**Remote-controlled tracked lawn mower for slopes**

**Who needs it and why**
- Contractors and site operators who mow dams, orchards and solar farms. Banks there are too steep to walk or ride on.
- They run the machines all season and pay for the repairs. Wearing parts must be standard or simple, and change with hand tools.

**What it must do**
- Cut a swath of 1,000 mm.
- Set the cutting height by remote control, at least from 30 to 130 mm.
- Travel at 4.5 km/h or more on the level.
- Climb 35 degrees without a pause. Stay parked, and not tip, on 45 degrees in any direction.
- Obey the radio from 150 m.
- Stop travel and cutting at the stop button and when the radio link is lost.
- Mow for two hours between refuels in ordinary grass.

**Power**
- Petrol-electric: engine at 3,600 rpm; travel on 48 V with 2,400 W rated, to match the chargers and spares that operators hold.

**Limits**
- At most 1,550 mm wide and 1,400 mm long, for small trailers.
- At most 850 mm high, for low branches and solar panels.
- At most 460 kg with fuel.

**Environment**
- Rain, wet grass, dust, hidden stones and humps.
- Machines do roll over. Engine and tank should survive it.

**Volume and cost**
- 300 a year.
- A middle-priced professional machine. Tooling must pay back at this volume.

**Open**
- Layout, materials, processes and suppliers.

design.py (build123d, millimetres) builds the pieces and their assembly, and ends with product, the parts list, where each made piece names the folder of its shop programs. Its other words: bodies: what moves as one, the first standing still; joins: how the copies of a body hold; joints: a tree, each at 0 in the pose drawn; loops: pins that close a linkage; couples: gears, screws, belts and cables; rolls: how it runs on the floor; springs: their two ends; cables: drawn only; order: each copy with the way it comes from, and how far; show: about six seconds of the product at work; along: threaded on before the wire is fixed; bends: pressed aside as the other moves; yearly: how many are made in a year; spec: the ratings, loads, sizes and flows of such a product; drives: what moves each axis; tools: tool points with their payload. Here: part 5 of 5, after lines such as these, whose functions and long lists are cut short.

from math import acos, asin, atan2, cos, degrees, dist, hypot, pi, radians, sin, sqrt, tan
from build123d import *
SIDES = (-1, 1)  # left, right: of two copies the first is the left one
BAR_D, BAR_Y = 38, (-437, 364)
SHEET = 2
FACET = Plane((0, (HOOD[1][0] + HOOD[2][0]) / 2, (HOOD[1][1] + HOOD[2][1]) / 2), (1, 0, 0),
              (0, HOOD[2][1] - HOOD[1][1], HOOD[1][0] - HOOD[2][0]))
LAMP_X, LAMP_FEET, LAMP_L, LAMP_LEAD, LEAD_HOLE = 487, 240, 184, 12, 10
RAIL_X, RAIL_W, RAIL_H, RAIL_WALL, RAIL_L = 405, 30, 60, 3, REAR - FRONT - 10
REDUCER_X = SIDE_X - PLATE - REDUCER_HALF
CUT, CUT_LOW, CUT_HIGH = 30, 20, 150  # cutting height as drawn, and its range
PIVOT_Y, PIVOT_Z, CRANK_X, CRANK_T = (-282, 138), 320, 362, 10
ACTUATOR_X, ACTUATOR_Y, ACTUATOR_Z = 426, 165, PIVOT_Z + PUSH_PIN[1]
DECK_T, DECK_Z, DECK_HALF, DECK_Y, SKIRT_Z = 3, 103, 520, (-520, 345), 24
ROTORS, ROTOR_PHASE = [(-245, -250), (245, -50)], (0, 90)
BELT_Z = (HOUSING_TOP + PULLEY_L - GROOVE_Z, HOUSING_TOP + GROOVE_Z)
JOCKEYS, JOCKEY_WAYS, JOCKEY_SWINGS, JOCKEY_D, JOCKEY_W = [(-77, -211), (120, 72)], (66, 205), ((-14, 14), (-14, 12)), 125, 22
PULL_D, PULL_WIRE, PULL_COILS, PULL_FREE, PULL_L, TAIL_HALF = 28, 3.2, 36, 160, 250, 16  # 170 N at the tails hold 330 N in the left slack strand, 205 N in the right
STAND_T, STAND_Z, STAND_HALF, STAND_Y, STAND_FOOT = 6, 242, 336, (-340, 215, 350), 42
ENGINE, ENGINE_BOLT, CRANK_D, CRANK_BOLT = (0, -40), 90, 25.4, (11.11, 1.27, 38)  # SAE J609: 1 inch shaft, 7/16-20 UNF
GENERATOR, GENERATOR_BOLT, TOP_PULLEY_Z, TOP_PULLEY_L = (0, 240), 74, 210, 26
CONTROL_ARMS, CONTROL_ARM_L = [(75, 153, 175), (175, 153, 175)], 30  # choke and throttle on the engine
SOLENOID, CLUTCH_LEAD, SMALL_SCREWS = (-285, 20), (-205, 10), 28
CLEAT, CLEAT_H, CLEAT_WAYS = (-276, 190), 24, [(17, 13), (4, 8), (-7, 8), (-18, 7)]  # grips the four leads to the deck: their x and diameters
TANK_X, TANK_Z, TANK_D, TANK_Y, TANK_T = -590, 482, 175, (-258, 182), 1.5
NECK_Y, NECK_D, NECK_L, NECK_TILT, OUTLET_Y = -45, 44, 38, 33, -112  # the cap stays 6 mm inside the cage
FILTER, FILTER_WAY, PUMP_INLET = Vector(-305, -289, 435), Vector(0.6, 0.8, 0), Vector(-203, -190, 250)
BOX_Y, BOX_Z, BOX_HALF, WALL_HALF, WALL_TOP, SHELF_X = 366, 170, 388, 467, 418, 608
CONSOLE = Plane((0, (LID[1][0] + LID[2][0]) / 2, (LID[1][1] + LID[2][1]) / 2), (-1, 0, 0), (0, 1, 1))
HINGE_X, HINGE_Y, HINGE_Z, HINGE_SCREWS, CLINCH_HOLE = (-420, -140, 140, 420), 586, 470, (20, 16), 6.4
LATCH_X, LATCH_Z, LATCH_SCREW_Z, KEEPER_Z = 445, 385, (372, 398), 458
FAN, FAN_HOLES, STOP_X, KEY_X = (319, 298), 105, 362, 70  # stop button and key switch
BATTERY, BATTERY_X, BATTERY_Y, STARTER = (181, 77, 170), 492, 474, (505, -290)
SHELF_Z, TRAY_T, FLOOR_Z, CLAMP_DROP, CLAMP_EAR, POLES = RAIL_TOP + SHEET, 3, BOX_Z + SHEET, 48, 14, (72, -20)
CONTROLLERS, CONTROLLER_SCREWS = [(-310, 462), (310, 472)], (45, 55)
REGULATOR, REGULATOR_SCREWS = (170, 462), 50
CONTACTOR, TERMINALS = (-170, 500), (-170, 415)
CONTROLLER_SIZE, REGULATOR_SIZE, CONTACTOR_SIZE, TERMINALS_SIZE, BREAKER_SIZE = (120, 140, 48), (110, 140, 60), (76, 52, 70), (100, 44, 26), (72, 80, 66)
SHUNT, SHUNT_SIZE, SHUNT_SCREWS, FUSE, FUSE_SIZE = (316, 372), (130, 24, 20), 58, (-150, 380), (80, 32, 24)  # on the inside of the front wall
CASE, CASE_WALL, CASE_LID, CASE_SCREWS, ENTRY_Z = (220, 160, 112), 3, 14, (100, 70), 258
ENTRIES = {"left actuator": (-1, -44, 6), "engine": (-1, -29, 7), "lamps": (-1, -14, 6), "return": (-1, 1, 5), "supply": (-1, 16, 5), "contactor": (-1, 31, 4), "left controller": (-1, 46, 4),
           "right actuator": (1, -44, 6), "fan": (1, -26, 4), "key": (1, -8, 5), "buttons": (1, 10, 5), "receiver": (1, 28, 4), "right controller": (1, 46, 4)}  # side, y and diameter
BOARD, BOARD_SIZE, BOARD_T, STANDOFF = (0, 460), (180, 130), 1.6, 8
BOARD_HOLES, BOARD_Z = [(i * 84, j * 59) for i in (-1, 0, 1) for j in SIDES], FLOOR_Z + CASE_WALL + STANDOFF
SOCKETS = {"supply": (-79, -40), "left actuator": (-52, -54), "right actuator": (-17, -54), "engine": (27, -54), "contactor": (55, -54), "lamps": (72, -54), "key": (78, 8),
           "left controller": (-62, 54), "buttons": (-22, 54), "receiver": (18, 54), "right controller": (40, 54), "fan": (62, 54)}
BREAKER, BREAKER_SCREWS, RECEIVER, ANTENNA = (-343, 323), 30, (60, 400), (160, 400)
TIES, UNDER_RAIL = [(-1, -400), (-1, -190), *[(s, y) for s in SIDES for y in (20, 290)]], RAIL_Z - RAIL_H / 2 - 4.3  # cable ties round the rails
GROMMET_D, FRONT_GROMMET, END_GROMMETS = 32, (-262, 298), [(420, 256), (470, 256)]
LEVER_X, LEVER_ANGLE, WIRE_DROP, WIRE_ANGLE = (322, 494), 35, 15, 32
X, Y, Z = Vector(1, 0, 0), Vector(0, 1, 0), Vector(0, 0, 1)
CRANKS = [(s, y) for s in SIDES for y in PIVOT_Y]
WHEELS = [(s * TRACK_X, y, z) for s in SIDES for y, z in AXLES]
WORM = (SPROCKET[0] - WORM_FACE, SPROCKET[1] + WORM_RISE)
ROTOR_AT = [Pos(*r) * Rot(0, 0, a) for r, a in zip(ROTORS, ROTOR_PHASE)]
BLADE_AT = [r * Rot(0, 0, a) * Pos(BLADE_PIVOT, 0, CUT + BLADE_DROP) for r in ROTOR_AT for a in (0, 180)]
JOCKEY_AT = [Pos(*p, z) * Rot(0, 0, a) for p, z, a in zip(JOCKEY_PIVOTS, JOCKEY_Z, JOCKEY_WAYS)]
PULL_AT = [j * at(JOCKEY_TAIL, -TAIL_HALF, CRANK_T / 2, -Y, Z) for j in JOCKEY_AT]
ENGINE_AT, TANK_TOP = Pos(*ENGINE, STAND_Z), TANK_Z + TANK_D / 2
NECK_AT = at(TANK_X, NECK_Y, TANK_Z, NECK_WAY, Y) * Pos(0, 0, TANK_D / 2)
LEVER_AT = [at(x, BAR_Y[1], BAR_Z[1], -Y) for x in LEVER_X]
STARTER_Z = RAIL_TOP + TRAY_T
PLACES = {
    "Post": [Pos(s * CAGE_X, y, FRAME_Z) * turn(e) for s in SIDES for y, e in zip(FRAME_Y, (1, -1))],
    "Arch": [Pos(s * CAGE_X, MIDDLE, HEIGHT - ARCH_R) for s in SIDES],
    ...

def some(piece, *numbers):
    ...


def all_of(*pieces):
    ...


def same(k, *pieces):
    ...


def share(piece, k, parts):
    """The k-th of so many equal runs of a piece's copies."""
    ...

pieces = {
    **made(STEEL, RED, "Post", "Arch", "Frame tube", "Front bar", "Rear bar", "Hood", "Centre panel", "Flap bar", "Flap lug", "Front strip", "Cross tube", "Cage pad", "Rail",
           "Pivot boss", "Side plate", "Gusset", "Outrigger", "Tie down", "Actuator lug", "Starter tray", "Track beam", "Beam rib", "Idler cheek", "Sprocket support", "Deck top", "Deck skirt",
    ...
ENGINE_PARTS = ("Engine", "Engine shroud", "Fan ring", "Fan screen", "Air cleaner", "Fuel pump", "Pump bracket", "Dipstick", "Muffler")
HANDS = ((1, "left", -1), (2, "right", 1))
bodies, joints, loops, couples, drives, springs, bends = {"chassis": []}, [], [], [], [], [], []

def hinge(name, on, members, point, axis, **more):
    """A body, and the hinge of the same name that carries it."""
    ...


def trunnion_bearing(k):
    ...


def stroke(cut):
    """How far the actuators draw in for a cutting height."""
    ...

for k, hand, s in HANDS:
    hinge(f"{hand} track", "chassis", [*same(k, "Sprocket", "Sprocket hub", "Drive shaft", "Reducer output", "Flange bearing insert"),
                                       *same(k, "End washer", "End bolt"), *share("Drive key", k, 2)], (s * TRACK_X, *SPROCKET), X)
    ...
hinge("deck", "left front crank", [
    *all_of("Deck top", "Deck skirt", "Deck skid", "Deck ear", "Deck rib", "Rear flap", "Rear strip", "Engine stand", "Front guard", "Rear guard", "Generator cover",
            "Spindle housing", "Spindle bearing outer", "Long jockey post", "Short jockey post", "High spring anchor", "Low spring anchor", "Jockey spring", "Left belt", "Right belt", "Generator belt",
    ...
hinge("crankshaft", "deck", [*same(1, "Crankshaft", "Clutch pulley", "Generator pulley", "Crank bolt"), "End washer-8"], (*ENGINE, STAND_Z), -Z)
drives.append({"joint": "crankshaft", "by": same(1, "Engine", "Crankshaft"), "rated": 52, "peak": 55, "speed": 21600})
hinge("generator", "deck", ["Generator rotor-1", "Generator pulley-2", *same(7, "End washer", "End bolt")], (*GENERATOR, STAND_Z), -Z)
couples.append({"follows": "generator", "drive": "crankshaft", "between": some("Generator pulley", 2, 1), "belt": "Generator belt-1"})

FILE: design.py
for k, hand, s in HANDS:
    belt = f"{hand.title()} belt-1"
    hinge(f"{hand} rotor", "deck", [*same(k, "Spindle", "Spindle pulley", "Blade carrier", "Blade hub"), *some("End washer", 2 * k + 7, 2 * k + 8),
                                    *[c for p in ("End washer", "End bolt") for c in some(p, 2 * k + 1, 2 * k + 2)],
                                    *[c for p in ("Spindle key", "Spindle bearing inner", "Blade bush", "Blade bolt", "Blade nut") for c in share(p, k, 2)]], (*ROTORS[k - 1], DECK_Z), -Z)
    couples.append({"follows": f"{hand} rotor", "drive": "crankshaft", "between": [f"Spindle pulley-{k}", "Clutch pulley-1"], "belt": belt})
    arm, pull = f"{hand} jockey arm", PULL_AT[k - 1]
    hinge(arm, "deck", [*same(k, "Jockey arm", "Jockey hub", "Jockey axle bolt", "Jockey nut"), f"Pivot bush-{k + 8}"], JOCKEY_AT[k - 1].position + Z * CRANK_T / 2, -Z,
          range=list(JOCKEY_SWINGS[k - 1]))
    springs.append({"copy": f"Jockey spring-{k}", "from": [arm, list(pull.position)], "to": ["deck", list((pull * Pos(0, 0, PULL_L)).position)]})
    bends.append([belt, f"Jockey wheel-{k}"])
    hinge(f"{hand} jockey", arm, [f"Jockey wheel-{k}"], (*JOCKEYS[k - 1], BELT_Z[k - 1]), -Z)
    couples.append({"follows": f"{hand} jockey", "drive": "crankshaft", "between": [f"Jockey wheel-{k}", "Clutch pulley-1"], "belt": belt})
    for n in (2 * k - 1, 2 * k):
        hinge(f"blade {n}", f"{hand} rotor", [f"Blade-{n}"], BLADE_AT[n - 1].position, Z, holds_by="load")
    control = ("choke", "throttle")[k - 1]
    hinge(f"{control} arm", "deck", [f"Control arm-{k}"], PLACES["Control arm"][k - 1].position + Y * 1.6, -Y)
    couples.append({"follows": f"{control} arm", "drive": control, "ratio": 0.5, "cable": True})
    hinge(control, "chassis", [f"Lever-{k}"], LEVER_AT[k - 1].position - Y * (BAR_D / 2 + 13), -Y, range=[0, 2 * LEVER_ANGLE], holds_by=same(k, "Lever box", "Lever"))
    hinge(f"{hand} latch", "chassis", [f"Latch hook-{k}"], (s * LATCH_X, BOX_Y - 10, LATCH_Z), X, range=[0, 150], holds_by=same(k, "Latch base", "Latch hook"))
# Four hinges of 2 N m brake the lid's weight, 9.3 N m at most: 80 N at the grips lift it, and it sinks only near its ends; open, it lies leaf on leaf.
hinge("lid", "chassis", [*all_of("Lid", "Lid end", "Hinge lid leaf", "Latch keeper", "Start button", "Stop button", "Key switch", "Button nut"), *[c for p in ("Hinge screw", "Clinch nut", "Latch screw") for c in share(p, 2, 2)]],
      (0, HINGE_Y, HINGE_Z), -X, range=[0, 180], after={"left latch": 60, "right latch": 60}, holds_by=same(1, "Hinge leaf", "Hinge lid leaf"))
bodies["chassis"] = [c for c in all_of(*PLACES) if not any(c in members for members in bodies.values())]


# Joins: MIG welds, press fits and clips
def join(how, first, second):
    """Joins the copies of two lists in their order; the shorter list is spread over the longer."""
    n = max(len(first), len(second))
    return [[first[i * len(first) // n], second[i * len(second) // n], how] for i in range(n)]


def weld(first, second):
    return join("weld", all_of(first), all_of(second))


def weld_each(first, second):
    return [[a, b, "weld"] for a in first for b in second]


AXLE_COPIES = [c for k in (1, 2) for c in share("Idler axle", k, 2) + share("Wheel axle", k, 2)]
SPACER_COPIES = [c for k in (1, 2) for c in share("Idler spacer", k, 2) + share("Wheel spacer", k, 2)]
joins = [
    *weld_each(all_of("Side plate"), all_of("Cross tube")), *weld("Cage pad", "Side plate"),

    *weld_each(["Frame tube-1"], [*some("Cage pad", 1, 3), *some("Post", 1, 3), *all_of("Rail")]),
    *weld_each(["Frame tube-2"], [*some("Cage pad", 2, 4), *some("Post", 2, 4), *all_of("Rail")]),
    *weld_each(["Frame tube-3", "Hood-1"], some("Post", 1, 3)), *weld("Post", "Arch"), *weld("Front bar", "Arch"), *weld("Rear bar", "Arch"),
    *weld_each(["Centre panel-1"], ["Frame tube-3", "Cross tube-1"]), *weld_each(all_of("Flap lug"), ["Cross tube-1", "Flap bar-1"]),
    *weld("Pivot boss", "Rail"), *weld("Outrigger", "Rail"), *weld("Outrigger", "Side plate"), *weld("Tie down", "Rail"), *weld("Actuator lug", "Rail"),
    *weld_each(["Starter tray-1"], ["Side plate-2", "Rail-2"]), *weld("Gusset", "Rail"), *weld("Gusset", "Side plate"),
    *weld("Beam rib", "Side plate"), *weld("Beam rib", "Track beam"), *weld("Idler cheek", "Track beam"), *weld("Tension lug", "Idler cheek"),
    *weld("Rear rib", "Side plate"), *weld("Rear rib", "Track beam"), *weld("Roller cheek", "Track beam"), *weld("Reducer pad", "Side plate"),
    *weld("Tie down gusset", "Tie down"), *weld("Tie down gusset", "Rail"),
    *weld_each(["Box front-1", "Box back-1"], all_of("Left shelf", "Right shelf")), *weld("Box front", "Box back"), *join("weld", all_of("Left shelf", "Right shelf"), all_of("Rail")),
    *weld("Lid", "Lid end"), *weld_each(["Deck top-1"], all_of("Deck skirt", "Deck skid", "Deck ear", "High spring anchor", "Low spring anchor", "Pipe stay")),
    *weld("Sprocket hub", "Sprocket"), *weld("Blade hub", "Blade carrier"),
    *weld_each(["Deck rib-1"], ["Deck top-1", *some("Deck ear", 1, 3)]), *join("weld", all_of("Trunnion boss"), some("Bell crank", 1, 3)), *weld("Pivot hub", "Bell crank"),
    *weld_each(["Tank shell-1"], all_of("Tank end", "Filler neck", "Tank boss", "Tank saddle")), *weld("Tank saddle", "Tank leg"),
    *join("press", all_of("Wheel bearing outer"), all_of("Wheel")), *join("press", all_of("Wheel bearing inner"), AXLE_COPIES),
    *join("press", all_of("Spindle bearing outer"), all_of("Spindle housing")), *join("press", all_of("Spindle bearing inner"), all_of("Spindle")),
    *[j for pressed in (all_of("Hub bush"), some("Pivot bush", 1, 2, 3, 4), all_of("Ear bearing outer")) for j in join("press", pressed, all_of("Bell crank"))],
    *join("press", all_of("Hub bush"), all_of("Pivot hub")), *join("stake", all_of("Bell crank"), all_of("Ear bearing outer")),
    *join("press", some("Pivot bush", 5, 6), some("Bell crank", 1, 3)), *join("press", some("Pivot bush", 5, 7, 6, 8), all_of("Trunnion boss")),
    *join("press", some("Pivot bush", 9, 10), all_of("Jockey arm")), ["Pipe clamp-1", "Muffler-1", "clamp"], *join("clamp", all_of("Pipe clamp", "Pipe clip"), ["Tail pipe-1"]),
    ["Lid seal-1", "Box back-1", "glue"], *join("press", all_of("Clinch nut"), ["Box back-1", "Lid-1"]),
    *join("press", all_of("Actuator cap"), all_of("Actuator")),
    *join("glue", all_of("Lamp lens"), all_of("Lamp")),
    *join("press", ["Fuel hose-1"], ["Fuel filter-1", "Fuel pump-1"]), *join("clamp", all_of("Hose clip"), ["Fuel hose-1"]), ["Tank hose clamp-1", "Fuel pickup-1", "clamp"],
    *[[tie, f"Rail-{SIDES.index(s) + 1}", "tie"] for tie, (s, _) in zip(all_of("Cable tie"), TIES)],
    ["Lamp switch-1", "Hood-1", "snap"], ["Receiver-1", "Box back-1", "glue"],  # foam tape
    *join("glue", all_of("Battery pad"), all_of("Battery clamp", "Starter clamp")),
    ["Grommet-1", "Box front-1", "snap"], ["Clutch grommet-1", "Engine stand-1", "snap"], *join("snap", all_of("Lamp grommet"), ["Hood-1"]),
    *join("snap", all_of("Grommet")[1:], all_of("Left shelf", "Right shelf")),
]


# Order of assembly
def put(members, way, travel):
    return [{"put": members, "from": list(Vector(way)), "travel": travel}]


def lead(members, *moves):
    """Straight moves from the place outward."""
    return [{"put": members, "path": [list(Vector(m)) for m in moves]}]


def units(names, way, travel):
    """Bought units of several parts, one unit a step."""
    return [step for k in range(len(PLACES[names[0]])) for step in put(same(k + 1, *names), way, travel)]


def axial(members, travel, sense=1):
    """Copies that go in along their own z: one step for each direction."""
    ways = {}
    for c in members:
        name, k = c.rsplit("-", 1)
        ways.setdefault(tuple(round(v * sense, 4) + 0.0 for v in Plane(PLACES[name.split(",")[0]][int(k) - 1]).z_dir), []).append(c)
    return [step for way, group in ways.items() for step in put(group, way, travel)]


def screw(*names, travel=50):
    return [step for n in names for step in axial(all_of(n), travel)]


def outboard(members, travel, sense=1):
    """The first half of the copies comes from the left, the second from the right."""
    return put(members[:len(members) // 2], -X * sense, travel) + put(members[len(members) // 2:], X * sense, travel)


def group(name, first, steps, way=None, travel=0):
    return [{"group": name, "steps": [{"put": first}, *steps]}, *(put([f"@{name}"], way, travel) if way else [])]


def wound(members):
    """Belts and tracks are closed rings, slipped over their wheels while these are drawn together"""
    return [{"put": members, "in_place": "wound"}]


def padded(k, clamp):
    return group(f"clamp {k}", [clamp], put([f"Battery pad-{k}"], -Z, 60))


def bearings(kind, k, parts):
    return [step for a, b in zip(share(f"{kind} bearing inner", k, parts), share(f"{kind} bearing outer", k, parts)) for step in axial([a, b], 50)]


weld_chassis = [
    {"put": all_of("Cross tube")},
    *[step for k, hand, s in HANDS for step in group(f"{hand} side", [f"Track beam-{k}"], [
        *[step for p in ("Idler cheek", "Roller cheek", "Tension lug") for step in outboard(share(p, k, 2), 30)], *put([*share("Beam rib", k, 2), f"Rear rib-{k}"], -X * s, 130),
        *put([f"Side plate-{k}"], -X * s, 50), *put([f"Reducer pad-{k}"], -X * s, 20)], X * s, 100)],
    *put(all_of("Cage pad"), Z, 50), *put(some("Frame tube", 1, 2), Z, 50),
    *[step for k, hand, s in HANDS for step in group(f"{hand} rail", [f"Rail-{k}"], [
        *put(share("Pivot boss", k, 2), -X * s, 50), *put([f"Tie down-{k}"], X * s, 50), *put([f"Tie down gusset-{k}"], X * s, 50), *put([f"Actuator lug-{k}"], Z, 50)], Z, 150)],
    *put(all_of("Gusset", "Outrigger", "Starter tray"), Z, 120),
    *group("tub", ["Box front-1"], [*put(all_of("Left shelf", "Right shelf"), Y, 220), *put(["Box back-1"], Y, 100)], Z, 250),
    *outboard(all_of("Post"), 50), *put(["Frame tube-3"], -Y, 60), *put(["Centre panel-1"], -Y, 100), *put(["Hood-1"], Z, 150),
    *put(all_of("Arch"), Z, 100), *put(all_of("Front bar", "Rear bar"), Z, 200), *put(all_of("Flap lug"), -Z, 60), *put(["Flap bar-1"], -Y, 50)]

fit_running_gear = [
    *[step for n, axle in enumerate(AXLE_COPIES, 1) for step in [*group(f"wheel {n}", [f"Wheel-{n}"], [
        *put([axle], X, 80), *bearings("Wheel", n, len(WHEELS)), *axial(SPACER_COPIES[2 * n - 2:2 * n], 20), *axial(share("Axle shim", n, len(WHEELS)), 10)],
        *((Z, 120) if "Idler" in axle else (-Z, 150)))]],
    *screw("Axle bolt", travel=80), *screw("Tension block", travel=8), *screw("Idler bolt", travel=100),
    *[step for k, hand, s in HANDS for step in [
        *group(f"{hand} gear motor", same(k, "Reducer", "Reducer output", "Reducer worm"), [
            *put(same(k, "Track motor", "Motor rotor"), -Y, 60), *axial(share("Motor screw", k, 2), 30)]),
        *lead([f"@{hand} gear motor"], X * -4 * s, Z * -300), *axial(share("Reducer bolt", k, 2), 27),
        *group(f"{hand} sprocket", [f"Sprocket hub-{k}"], put([f"Sprocket-{k}"], X * s, 30)), *lead([f"@{hand} sprocket"], X * 8 * s, Z * -300),
        *group(f"{hand} shaft", [f"Drive shaft-{k}"], put(share("Drive key", k, 2), Z, 20), X * s, 280), *axial(share("Support washer", k, 2), 20),
        *group(f"{hand} support", [f"Sprocket support-{k}"], [
            *put(same(k, "Flange bearing", "Flange bearing insert"), -X * s, 50),
            *[step for p in ("Flange bolt", "Flange washer", "Flange nut") for step in axial(share(p, k, 2), 50)]], X * s, 60),
        *lead(share("Support nut", k, 2), X * -2 * s, Z * -130), *axial(share("Support bolt", k, 2), 40)]],
    *axial(some("End washer", 1, 2), 10), *axial(some("End bolt", 1, 2), 35),
    *[step for n in range(1, 5) for step in group(f"tensioner {n}", [f"Tension screw-{n}"], put([f"Tension nut-{n}"], -Y, 60), Y, 55)]]

build_deck = [
    *outboard(all_of("Deck skirt"), 60), *put(all_of("Deck skid"), -Z, 50), *put(all_of("Deck ear", "High spring anchor", "Low spring anchor", "Pipe stay"), Z, 50), *put(all_of("Deck rib"), Z, 200),
    *axial(some("End washer", 13, 14), 20), *screw("Long jockey bolt", "Short jockey bolt", travel=90), *put(all_of("Long jockey post", "Short jockey post"), Z, 60),
    *[step for k, hand, s in HANDS for step in group(f"{hand} tensioner", [f"Jockey arm-{k}"], [
        *put([f"Pivot bush-{k + 8}"], Z, 20), *put([f"Pivot sleeve-{k + 8}"], Z, 30), *put(same(k, "Jockey axle bolt"), -Z, 70), *put(same(k, "Jockey hub", "Jockey wheel"), Z, 70),
        *put([f"Jockey nut-{k}"], Z, 20)], Z, 60)],
    *put(some("Pivot washer", 11, 12), Z, 30), *put(some("Jockey nut", 3, 4), Z, 30),
    *[step for k, hand, s in HANDS for step in [
        *group(f"{hand} spindle", [f"Spindle housing-{k}"], [
            *put([f"Spindle-{k}"], Z, 120), *bearings("Spindle", k, 2), *put(share("Spindle key", k, 2), Plane(ROTOR_AT[k - 1]).x_dir, 20)], Z, 80),
        *axial(share("Housing bolt", k, 2), 30), *put([f"Spindle pulley-{k}"], Z, 60),
        *group(f"{hand} blades", [f"Blade hub-{k}"], [
            *put([f"Blade carrier-{k}"], -Z, 30), *put(share("Blade bush", k, 2), -Z, 30), *put(share("Blade", k, 2), -Z, 30), *axial(some("End washer", 2 * k + 7, 2 * k + 8), 20),
            *axial(share("Blade bolt", k, 2), 50), *axial(share("Blade nut", k, 2), 20)], -Z, 80)]],
    *axial(some("End washer", 3, 4, 5, 6), 20), *axial(some("End bolt", 3, 4, 5, 6), 35),
    *[step for k, pull in enumerate(PULL_AT, 1) for step in lead([f"Jockey spring-{k}"], Plane(pull).y_dir * -45, Z * 100)],
    *group("power unit", ["Engine stand-1"], [
        *screw("Clutch grommet", travel=15), *put(all_of(*ENGINE_PARTS, "Crankshaft", "Control arm"), Z, 120), *screw("Engine bolt"),
        *put(all_of("Generator", "Generator rotor"), Z, 50), *screw("Generator washer", "Generator bolt"),
        *screw("Clutch bolt", "Clutch pin", "Clutch nut", travel=70), *put(all_of("Generator pulley"), -Z, 120), *wound(["Generator belt-1"]),
        *put(all_of("Clutch pulley", "Clutch coil"), -Z, 120), *axial(some("End washer", 7, 8), 20), *axial(some("End bolt", 7) + all_of("Crank bolt"), 45), *put(["Pipe clamp-1"], X, 40),
        *put(all_of("Generator cover", "Starter solenoid", "Cable cleat"), Z, 250),
        *screw("Cover screw", "Cleat screw", travel=35)], Z, 150),
    *wound(all_of("Left belt", "Right belt")), *screw("Stand bolt", "Stand nut", travel=30),
    *lead(["Front guard-1"], Y * -28, X * 750), *put(["Rear guard-1"], Y, 200), *screw("Guard screw", travel=15),
    *put(["Rear flap-1"], Y, 20), *put(["Rear strip-1"], Y, 20), *axial(some("Flap bolt", *range(8, 13)), 30), *axial(some("Flap nut", *range(8, 13)), 20)]


def fit_crank(n, s, y):
    """Bushed on the bench, lowered between the deck's ear and the rail, and bolted to both; a front crank comes in under the hood."""
    front = y == PIVOT_Y[0]
    boss, outer, inner = [[c] for c in trunnion_bearing(1 + n // 2)] if front else ([], [], [])
    way = (Z * 130, Y * 120, Z * 300) if front else (Y * 70, Z * 430)
    return [*group(f"crank {n}", [f"Bell crank-{n}"], [
        *put([f"Pivot hub-{n}", *boss], X * s, 20), *(put(inner, -X * s, 20) if front else []), *put([*same(n, "Hub bush", "Pivot bush"), *outer], X * s, 30),
        *put(same(n, "Ear bearing inner", "Ear bearing outer"), X * s, 20), *put([f"Pivot sleeve-{n}"], X * s, 30), *put(same(n, "Hub sleeve", "Ear sleeve"), -X * s, 30)]),
        *lead([f"@crank {n}"], *(way if front else way[1:])),
        *lead(some("Pivot washer", n), X * 9 * s, *way), *lead(some("Ear bolt", n), X * 103 * s, *way), *lead(some("Ear nut", n), X * -19 * s, *way),
        *lead(some("Pivot bolt", n), X * -60 * s, Z * 400)]


fit_lift = [
    *[step for n, (s, y) in enumerate(CRANKS, 1) for step in fit_crank(n, s, y)],
    *put(all_of("Tie bar"), Z, 60), *put(some("Pivot sleeve", 5, 6), Z, 40), *screw("Tie bolt"), *screw("Tie nut", travel=20),
    *[step for k, hand, s in HANDS for step in group(f"{hand} lift actuator", same(k, "Actuator", "Actuator cap", "Actuator ram"), [
        *put([f"Pivot sleeve-{k + 6}"], X * s, 30), *put([f"Push rod-{k}"], -Y, 30),
        *[step for c in (*same(k, "Cushion washer", "Cushion spring", "Trunnion"), f"Pivot washer-{k + 8}", f"Push rod nut-{k}") for step in put([c], -Y, 260)]], X * s, 70)],
    *axial(some("Pivot washer", 5, 6, 7, 8), 40), *screw("Trunnion bolt", "Actuator bolt"), *[step for k, hand, s in HANDS for step in lead([f"Actuator nut-{k}"], X * -17.5 * s, Y * 70, Z * 200)],
    *screw("Stay bolt", travel=85), *[step for k, hand, s in HANDS for step in lead([f"Stay nut-{k}"], X * 56 * s, Z * 150)],
    *put(some("Spring rod nut", 1, 3), Z, 20), *put(all_of("Spring rod"), Z, 450), *axial(some("Spring rod nut", 2, 4), 25),
    *put(all_of("Balance spring"), Z, 170), *put(all_of("Spring cap"), Z, 40), *screw("Cap bolt", travel=75), *screw("Cap nut", travel=35)]

fit_the_rest = [
    *group("exhaust", ["Tail pipe-1"], put(["Pipe clip-1"], -X, 150), X, 530), *screw("Pipe bolt", "Pipe nut", travel=22),
    *group("starter battery", ["Starter battery-1"], [*padded(3, "Starter clamp-1"), *put(["@clamp 3"], Z, 60), *axial(some("Clamp bolt", 5, 6), 145), *put(some("Clamp tube", 5, 6), -Z, 150)]),
    *lead(["@starter battery"], Z * 20, Y * 40, Z * 300), *lead(["Clamp nut-5"], Z * -14, Y * -100), *lead(["Clamp nut-6"], Z * -14, Y * 60),
    *group("tank", ["Tank shell-1"], [*screw("Tank end", travel=-20), *screw("Filler neck", "Tank boss"), *put(all_of("Tank saddle"), -Z, 30), *put(all_of("Tank leg"), -Z, 30),
                                      *screw("Fuel pickup", travel=170), *put(["Tank hose clamp-1"], X, 20), *screw("Fuel cap")], -X, 200),
    *lead(all_of("Tank bolt"), X * 62, Z * 500), *screw("Tank nut", travel=15),
    *group("filter", ["Fuel hose-1"], [*put(["Hose clip-1"], -FILTER_WAY, 15), *put(["Hose clip-2"], Z, 15), *put(["Fuel filter-1"], -FILTER_WAY, 20)]),
    *lead(["@filter"], Z * -13.5, X * -40 + Y * -40, Z * 200),
    *units(("Lever box", "Lever"), -Y, 30), *screw("Lever screw", "Lever nut", travel=80),
    *screw("Lamp grommet", travel=15), *units(("Lamp", "Lamp lens"), FACET.z_dir, 40), *screw("Lamp bolt", "Lamp switch", travel=20),
    *lead(all_of("Lamp nut"), FACET.z_dir * -15, Y * 215, Z * 250),
    *put(["Front flap-1"], -Y, 20), *put(["Front strip-1"], -Y, 20), *screw("Flap washer"), *axial(some("Flap bolt", *range(1, 8)), 30), *axial(some("Flap nut", *range(1, 8)), 20),
    *outboard(all_of("Side flap"), 20), *outboard(all_of("Side strip"), 20), *screw("Side flap bolt", travel=30), *screw("Side flap nut", travel=20),
    {"put": all_of("Cable tie"), "in_place": "tied"}, *wound(all_of("Track"))]

fit_electrics = [
    *axial(share("Clinch nut", 1, 2), 10), *screw("Grommet", "Antenna", "Antenna nut", travel=20), *put(["Lid seal-1"], Z, 30),
    *group("sealed board", ["Board case-1"], [*put(["Control board-1"], Z, 110), *screw("Board screw", travel=110), *screw("Case lid", "Case screw", travel=30)]),
    *lead(["@sealed board"], Z * 130, Y * 7, Z * 200),
    *put(all_of("Motor controller", "Charge regulator", "Contactor", "Terminal block"), Z, 60), *screw("Breaker", "Battery shunt", "Generator fuse", "Fan", "Fan guard", "Receiver", "Unit screw", travel=30),
    *screw("Fan screw"), *screw("Fan nut", travel=15), *units(("Latch base", "Latch hook"), -Y, 30), *axial(share("Latch screw", 1, 2), 45),
    *[step for c in all_of("Battery") for step in lead([c], Z * 130, Y * 250)],
    *lead(some("Clamp tube", 1, 2, 3, 4), Z * 180), *[step for k in (1, 2) for step in [*padded(k, f"Battery clamp-{k}"), *lead([f"@clamp {k}"], Z * 60, Y * 250)]],
    *lead(some("Clamp bolt", 1, 3), Z * 145, Y * -80), *put(some("Clamp bolt", 2, 4), Z, 145),
    *lead(some("Clamp nut", 1, 3), Z * -14, Y * -100), *lead(some("Clamp nut", 2, 4), Z * -14, Y * 100),
    *group("box lid", ["Lid-1"], [
        *outboard(all_of("Lid end"), 20), *screw("Start button", "Stop button", "Key switch", "Button nut", travel=45), *put(all_of("Latch keeper"), -Y, 20), *axial(share("Latch screw", 2, 2), 15),
        *axial(share("Clinch nut", 2, 2), 10), *units(("Hinge leaf", "Hinge lid leaf"), Y, 20), *axial(share("Hinge screw", 2, 2), 15)]),
    {"put": ["@box lid"], "from": list(Z), "travel": 80, "aside": dict.fromkeys(all_of("Latch hook"), [0, -15, 0])},  # the hooks swing aside
    *axial(share("Hinge screw", 1, 2), 15)]

# The chassis hangs on a hoist while the deck is brought in beneath it.
order = [*weld_chassis, *fit_electrics, *fit_running_gear, *group("mowing deck", ["Deck top-1"], build_deck, -Z, 620), *fit_lift, *fit_the_rest]


# Cables and hoses
def cable(d, finish, leaves, arrives, *route):
    """The route's points lie on the chassis until it names another body; leaves and arrives are the directions at its ends."""
    body, points = "chassis", []
    for item in route:
        if isinstance(item, str):
            body = item
        else:
            points.append((body, Vector(*tuple(item)[:3]), tuple(item)[3:]))
    chords = [(b[1] - a[1]).normalized() for a, b in zip(points, points[1:])]
    ways = [leaves, *[p[2][0] if p[2] else a + b for p, a, b in zip(points[1:], chords, chords[1:])], arrives]
    return {"d": d, "finish": finish, "through": [[b, [round(v, 1) for v in p], [round(v, 2) for v in Vector(w).normalized()]] for (b, p, _), w in zip(points, ways)]}


def strip(middle, size, dx):
    """A terminal on the strip of a unit that stands on the floor of the box."""
    return (middle[0] + dx, middle[1] - size[1] / 2 + 9, FLOOR_Z + size[2] + 10)


def from_board(name, socket=None):
    """From a socket of the board, and out through its membrane in the case."""
    (s, y, _), (x0, y0) = ENTRIES[name], SOCKETS[socket or name]
    return [(BOARD[0] + x0, BOARD[1] + y0, BOARD_Z + BOARD_T), *[(BOARD[0] + s * (CASE[0] / 2 + dx), BOARD[1] + y, ENTRY_Z, X * s) for dx in (-9, 4)]]


def on_wall(middle, size, dx):
    """A terminal on the strip of a unit on the front wall of the box."""
    return (middle[0] + dx, BOX_Y + SHEET + size[2] + 10, middle[1] + size[1] / 2 - 9)


def breaker(dx):
    return on_wall(BREAKER, BREAKER_SIZE, dx)


def pole(i, j):
    """A traction battery's terminal: i from -2 (outer left) to 2, j -1 in front and 1 behind."""
    side = 1 if i > 0 else -1
    return (side * (BATTERY_X + (2 * abs(i) - 3) * POLES[0]), BATTERY_Y + j * (BATTERY[1] / 2 - POLES[1]), SHELF_Z + BATTERY[2] + 6)


def arch(d, finish, a, b, top):
    """A lead from one upright terminal over to another."""
    return cable(d, finish, Z, -Z, a, ((a[0] + b[0]) / 2, (a[1] + b[1]) / 2, top, Vector(b[0] - a[0], b[1] - a[1], 0)), b)


def end_wall(s, k, dy=0, dz=0, way=1):
    """Out through a grommet in an end wall of the tub, or in if way is -1."""
    y, z = END_GROMMETS[k]
    return [(s * x, y + dy, z + dz, X * s * way) for x in (BOX_HALF - 12, BOX_HALF + 6)[::way]]


def to_deck(k):
    """Out through the front grommet, then a free span to the k-th way of the cleat on the engine stand."""
    x, z = [a + b for a, b in zip(FRONT_GROMMET, [(3.6, 3.6), (4.5, -6.4), (-6.4, 4.5), (-5.6, -5.6)][k])]
    return [*[(x, BOX_Y + dy, z, -Y) for dy in (12, -8)], "deck", *[(CLEAT[0] + CLEAT_WAYS[k][0], CLEAT[1] + dy, STAND_Z + CLEAT_H / 2, -Y) for dy in (20, -12)]]


def under_rail(x, *ends):
    return [(x, y, UNDER_RAIL, Y * (1 if ends[1] > ends[0] else -1)) for y in ends]


BLACK_LEAD, RED_LEAD, GREY_LEAD = "black rubber", "#b01020 plastic", "#55595c plastic"
STARTER_POLES = [(STARTER[0] + POLES[1], STARTER[1] + s * POLES[0], STARTER_Z + BATTERY[2] + 6) for s in SIDES]
ARM_ENDS = [(f"{control} arm", place.position + Vector(CONTROL_ARM_L, 1.6, 6)) for control, place in zip(("choke", "throttle"), PLACES["Control arm"])]
WIRE_WAY = Vector(-cos(radians(WIRE_ANGLE)), 0, -sin(radians(WIRE_ANGLE)))
LEVER_WIRES = [(control, hub + WIRE_WAY * 2, "chassis", (*(hub + WIRE_WAY * 52), WIRE_WAY))
               for control, place in zip(("choke", "throttle"), LEVER_AT) for hub in [place.position + Vector(0, -BAR_D / 2 - 13, -WIRE_DROP)]]
LAMP_LEADS = [FACET.from_local_coords((s * LAMP_X, LAMP_LEAD, z)) for s in SIDES for z in (-30, 12)]

MOTOR_BOX = (WORM[0] - 100, WORM[1] + 61)  # the rear face of a motor's terminal box

# Supply rails
#   48 V, 60 A rated, 140 A peak: four 20 Ah blocks in series; breaker (125 A), contactor, terminal block, the two motor controllers, each held to half of that.
#       The generator (56 V, 90 A; 3 x 10 mm2) feeds the battery's side of the breaker through regulator and fuse, so breaker and contactor each cut off both
#       sources, and the battery stays on the generator. By the shunt in the battery's return the regulator holds the charge to 6 A (0.3 C).
#   12 V, 20 A, 150 A starting: starter battery; breaker (40 A), control board with its 25 A fuse. The starter's solenoid and the engine's rectifier-regulator
#       (15 A, with a 20 A fuse in its lead) lie on the battery's side of the breaker. Both rails return to the terminal block.
#   Key switch, 5 A: feeds the board's logic, all relay coils, fan and lamps. With the key out nothing draws current, and the ignition is earthed.
#   5 V, 0.2 A: regulator on the control board, for its controller, the receiver and the actuators' potentiometers.
# Drivers and inputs
#   Track motors, 64 A rated and 100 A peak in the phases: motor controllers, three single cores of 10 mm2 in a bundle.
#   Hall encoders and brakes: the same controllers, 7 x 0.5 mm2; RC pulses and the enable line come from the board.
#   Lift actuators: relays K1 to K4, potentiometers on ADC0 and ADC1, 2 x 1.5 + 3 x 0.25 mm2.
#   Engine loom, 4 x 1.5 mm2: clutch (K5), starter solenoid (K6), ignition earth (K7, closed at rest), return.
#   Contactor: K8. Fan and lamps: 12 V from the key switch, the lamps through the rocker switch. Receiver: PPM input. Start button: input PD3.
#   Stop button: breaks the feed of all relay coils and of both enable lines, so the controllers stop, the contactor opens, the brakes fall in, the clutch brakes
#       and the engine dies. The board's program, which is no part of this design, must do the same on a lost radio link, and wait for the start button after either.
cables = [
    *[cable(8, BLACK_LEAD, (0, 1, 0.7), (0, 1, -0.7), pole(i, -1), pole(i, 1)) for i in (-2, 2)],
    cable(8, BLACK_LEAD, (1, -0.4, 0.3), (1, 0.4, -0.3), pole(-1, 1), (-330, 470, 530, X), (330, 470, 530, X), pole(1, 1)),
    cable(8, RED_LEAD, (1, 0.3, 0.3), -Y, pole(-1, -1), (-378, 440, 515), (-367, 492, 430), (-367, 484, 368), breaker(-24)),
    cable(8, RED_LEAD, Y, -Z, breaker(-8), (-320, 490, 350), (-230, 490, 320), strip(CONTACTOR, CONTACTOR_SIZE, -24)),
    arch(8, RED_LEAD, strip(CONTACTOR, CONTACTOR_SIZE, 0), strip(TERMINALS, TERMINALS_SIZE, -8), 290),
    cable(8, BLACK_LEAD, (-1, 0.3, 0.3), -Y, pole(1, -1), (375, 445, 505), (362, 455, 425), on_wall(SHUNT, SHUNT_SIZE, 42)),
    cable(8, BLACK_LEAD, Y, -Z, on_wall(SHUNT, SHUNT_SIZE, -42), (215, 440, 380), (-70, 420, 345), (-132, 402, 280, -Z), strip(TERMINALS, TERMINALS_SIZE, 38)),
    cable(4, GREY_LEAD, Y, -Z, on_wall(SHUNT, SHUNT_SIZE, -20), (255, 440, 360), strip(REGULATOR, REGULATOR_SIZE, 42)),
    arch(10, BLACK_LEAD, strip(TERMINALS, TERMINALS_SIZE, -38), strip(CONTROLLERS[0], CONTROLLER_SIZE, 28), 268),
    cable(10, BLACK_LEAD, Z, -Z, strip(TERMINALS, TERMINALS_SIZE, 22), (-148, 402, 262, Z), (-80, 440, 315), (200, 440, 320), strip(CONTROLLERS[1], CONTROLLER_SIZE, -40)),
    cable(8, BLACK_LEAD, Z, -Z, strip(TERMINALS, TERMINALS_SIZE, 7), (-90, 392, 335, X), (110, 392, 335, X), strip(REGULATOR, REGULATOR_SIZE, 20)),
    cable(8, RED_LEAD, Z, -Y, strip(REGULATOR, REGULATOR_SIZE, 0), (90, 440, 365), (-80, 455, 387, -X), on_wall(FUSE, FUSE_SIZE, 24)),
    cable(8, RED_LEAD, Y, -Y, on_wall(FUSE, FUSE_SIZE, -24), (-240, 480, 395), (-335, 505, 375, -X), breaker(-24)),
    *[wire for (k, hand, s), c in zip(HANDS, CONTROLLERS) for wire in (
        cable(13, BLACK_LEAD, Z, -Y, strip(c, CONTROLLER_SIZE, -15 * s), (s * 318, 445, 274), *end_wall(s, 1, -4), (s * (REDUCER_X - 8), 395, 272, -Y), (s * (REDUCER_X - 8), *MOTOR_BOX)),
        cable(6, GREY_LEAD, Z, -Y, strip(c, CONTROLLER_SIZE, -2 * s), (s * 322, 440, 256), (s * 345, 472, 256), *end_wall(s, 1, 6), (s * (REDUCER_X + 8), 395, 270, -Y),
              (s * (REDUCER_X + 8), *MOTOR_BOX)),
        cable(4, GREY_LEAD, Z, -Z, *from_board(f"{hand} controller"), (s * 160, 500, 280), (s * 240, 450, 285), strip(c, CONTROLLER_SIZE, -52 * s)),
        cable(6, BLACK_LEAD, Z, -Y, *from_board(f"{hand} actuator"), (s * 230, 425, 275), *end_wall(s, 0, -5), (s * 428, 385, 272), (s * 436, 340, 310),
              (s * 436, 280, 375), f"{hand} actuator", (s * ACTUATOR_X, ACTUATOR_Y - 20, ACTUATOR_Z + 50)))],
    cable(8, RED_LEAD, (0, 1, 0.3), -Y, STARTER_POLES[1], (488, -165, 490), (486, -160, 345), (448, -158, 275), *under_rail(RAIL_X + 4.2, -105, 310), (432, 385, 268), *end_wall(1, 0, 3, 5, -1),
          (300, 445, 310), (0, 470, 400), (-290, 500, 380), breaker(8)),
    cable(8, BLACK_LEAD, (0, 1, 0.6), -Z, STARTER_POLES[0], (474, -290, 542), (470, -195, 536), (472, -158, 480), (474, -150, 345), (438, -150, 272), *under_rail(RAIL_X - 4.2, -100, 310),
          (426, 390, 256), *end_wall(1, 0, 3, -5, -1), (250, 455, 300), (-100, 455, 305), strip(TERMINALS, TERMINALS_SIZE, -22)),
    cable(5, BLACK_LEAD, Z, -Z, *from_board("return", "supply"), (-175, 425, 255), strip(TERMINALS, TERMINALS_SIZE, -22)),
    cable(3, BLACK_LEAD, X, Y, (RECEIVER[0] + 24, 572, RECEIVER[1]), (135, 535, ANTENNA[1], X), (ANTENNA[0], 566, ANTENNA[1])),
    cable(5, RED_LEAD, Z, -Y, *from_board("supply"), (-150, 470, 285), (-280, 478, 345), breaker(24)),
    cable(4, GREY_LEAD, Z, -Z, *from_board("contactor"), (-130, 488, 272), strip(CONTACTOR, CONTACTOR_SIZE, 20)),
    cable(4, GREY_LEAD, Z, Z, *from_board("receiver"), (142, 505, 290), (90, 555, 340), (RECEIVER[0], 572, RECEIVER[1] - 14)),
    cable(4, GREY_LEAD, Z, X, *from_board("fan"), (180, 425, 300), (FAN[0] - 60, BOX_Y + 14, FAN[1] + 30)),
    *[cable(5, GREY_LEAD, Z, CONSOLE.z_dir, *from_board(name), (145, y, 295), (x + 20, 535, 360), (x + 10, 550, 420), "lid", (x + 5, 515, 470), CONSOLE.from_local_coords((-x, 0, -40)))
      for name, x, y in (("buttons", 0, 485), ("key", KEY_X, 465))],
    cable(5, GREY_LEAD, X, X, "lid", CONSOLE.from_local_coords((-10, 0, -32)), CONSOLE.from_local_coords((-KEY_X, 20, -36)), CONSOLE.from_local_coords((10 - STOP_X, 0, -32))),
    cable(13, BLACK_LEAD, Z, Y, strip(REGULATOR, REGULATOR_SIZE, -30), (80, 415, 320), (-195, 440, 310), *to_deck(0), (-235, 118, 258), (-170, 96, 264),
          (-92, 108, 277), (-50, GENERATOR[1] - 70, 300)),
    cable(8, RED_LEAD, Y, -Z, breaker(8), (-305, 470, 325), (-272, 435, 304), *to_deck(2), (-290, 118, 295), (-299, 62, 347), (SOLENOID[0] - 14, SOLENOID[1], STAND_Z + 72)),
    cable(8, RED_LEAD, Z, X, "deck", (SOLENOID[0] + 14, SOLENOID[1], STAND_Z + 72), (-235, 32, 348), (-173, 45, 348)),
    cable(8, BLACK_LEAD, Z, X, strip(TERMINALS, TERMINALS_SIZE, -22), (-215, 430, 280), *to_deck(1), (-258, 95, 254), (-200, 45, 260), (-112, 30, 264)),
    cable(7, BLACK_LEAD, Z, X, *from_board("engine"), (-225, 440, 292), *to_deck(3), (-312, 90, 258, -Y), (-312, -15, 268, -Y), (-250, -60, 300), (-138, -40, 320)),
    cable(5, GREY_LEAD, -X, X, "deck", (-138, -30, 305), (-190, -8, 290), (*CLUTCH_LEAD, STAND_Z + 4, -Z), (*CLUTCH_LEAD, STAND_Z - 8, -Z), (-165, 5, 205), (-115, -5, 200), (-66, -9, 200)),
    cable(4, GREY_LEAD, -X, -X, "deck", (-138, -20, 335), (SOLENOID[0] + 19, SOLENOID[1], STAND_Z + 28)),
    cable(5, RED_LEAD, -Y, -Z, "deck", (-140, ENGINE[1] - 25, 385), (-190, -85, 385), (-285, -25, 365), (SOLENOID[0] - 14, SOLENOID[1], STAND_Z + 72)),
    cable(6, BLACK_LEAD, Z, FACET.z_dir, *from_board("lamps"), (-240, 440, 284), *end_wall(-1, 0, 5), (-422, 398, 258), *under_rail(-RAIL_X, 330, -405),
          (-428, -442, 276), (-448, -466, 325), (-445, -478, 400), (-420, -520, 485), (-100, -535, 495), FACET.from_local_coords((0, 0, -17))),

    *[cable(5, BLACK_LEAD, -FACET.z_dir, FACET.z_dir, FACET.from_local_coords((3 * s, 0, -17)), (s * 80, -552, 495), (s * 400, -556, 495), (*LAMP_LEADS[s + 1], FACET.z_dir), LAMP_LEADS[s + 2])
      for s in SIDES],
    cable(12, BLACK_LEAD, X, FILTER_WAY, (TANK_X + 34, OUTLET_Y, TANK_TOP + 19), (-500, -125, 568), (-468, -160, 515), (-458, -250, 505), "deck", (-408, -368, 440), FILTER - FILTER_WAY * 42),
    cable(5, BLACK_LEAD, WIRE_WAY, -Z, *LEVER_WIRES[0], (205, 325, 628), (142, 280, 597), "deck", (114, 205, 552), (106, 130, 500), *ARM_ENDS[0]),
    cable(5, BLACK_LEAD, WIRE_WAY, -Z, *LEVER_WIRES[1], (347, 305, 614), (265, 270, 578), "deck", (224, 205, 522), (208, 135, 478), *ARM_ENDS[1]),
]

product = {
    "name": "Remote-controlled tracked slope mower",
    "yearly": 300,
    "pieces": pieces, "bodies": bodies, "joins": joins, "joints": joints, "loops": loops, "couples": couples, "drives": drives, "springs": springs, "bends": bends,
    "cables": cables,
    "rolls": {"along": [0, -1, 0], "wheels": [["left track", "Sprocket-1"], ["right track", "Sprocket-2"]]},
    "tools": [{"on": "Deck top-1", "at": [0, -150, DECK_Z - DECK_T], "payload_kg": 0}],
    "order": order,
    "show": [{"move": {"lift": stroke(CUT_HIGH) - 0.1}, "seconds": 1.5}, {"move": {"lift": 10, "crankshaft": 720}, "seconds": 1.5},
             {"move": {"crankshaft": 2880, "roll": 700}, "seconds": 3, "steady": True}],
    "spec": {"size": [1380, 1240, 760], "grams": 368000, "volts": 48, "watts": 2400, "rpm": 3600,
             "flows": [{"of": "petrol", "bar": 0.1, "in": list((NECK_AT * Pos(0, 0, NECK_L - 6)).position), "out": [TANK_X + 30, OUTLET_Y, TANK_TOP + 19], "bore": 3}]},
}
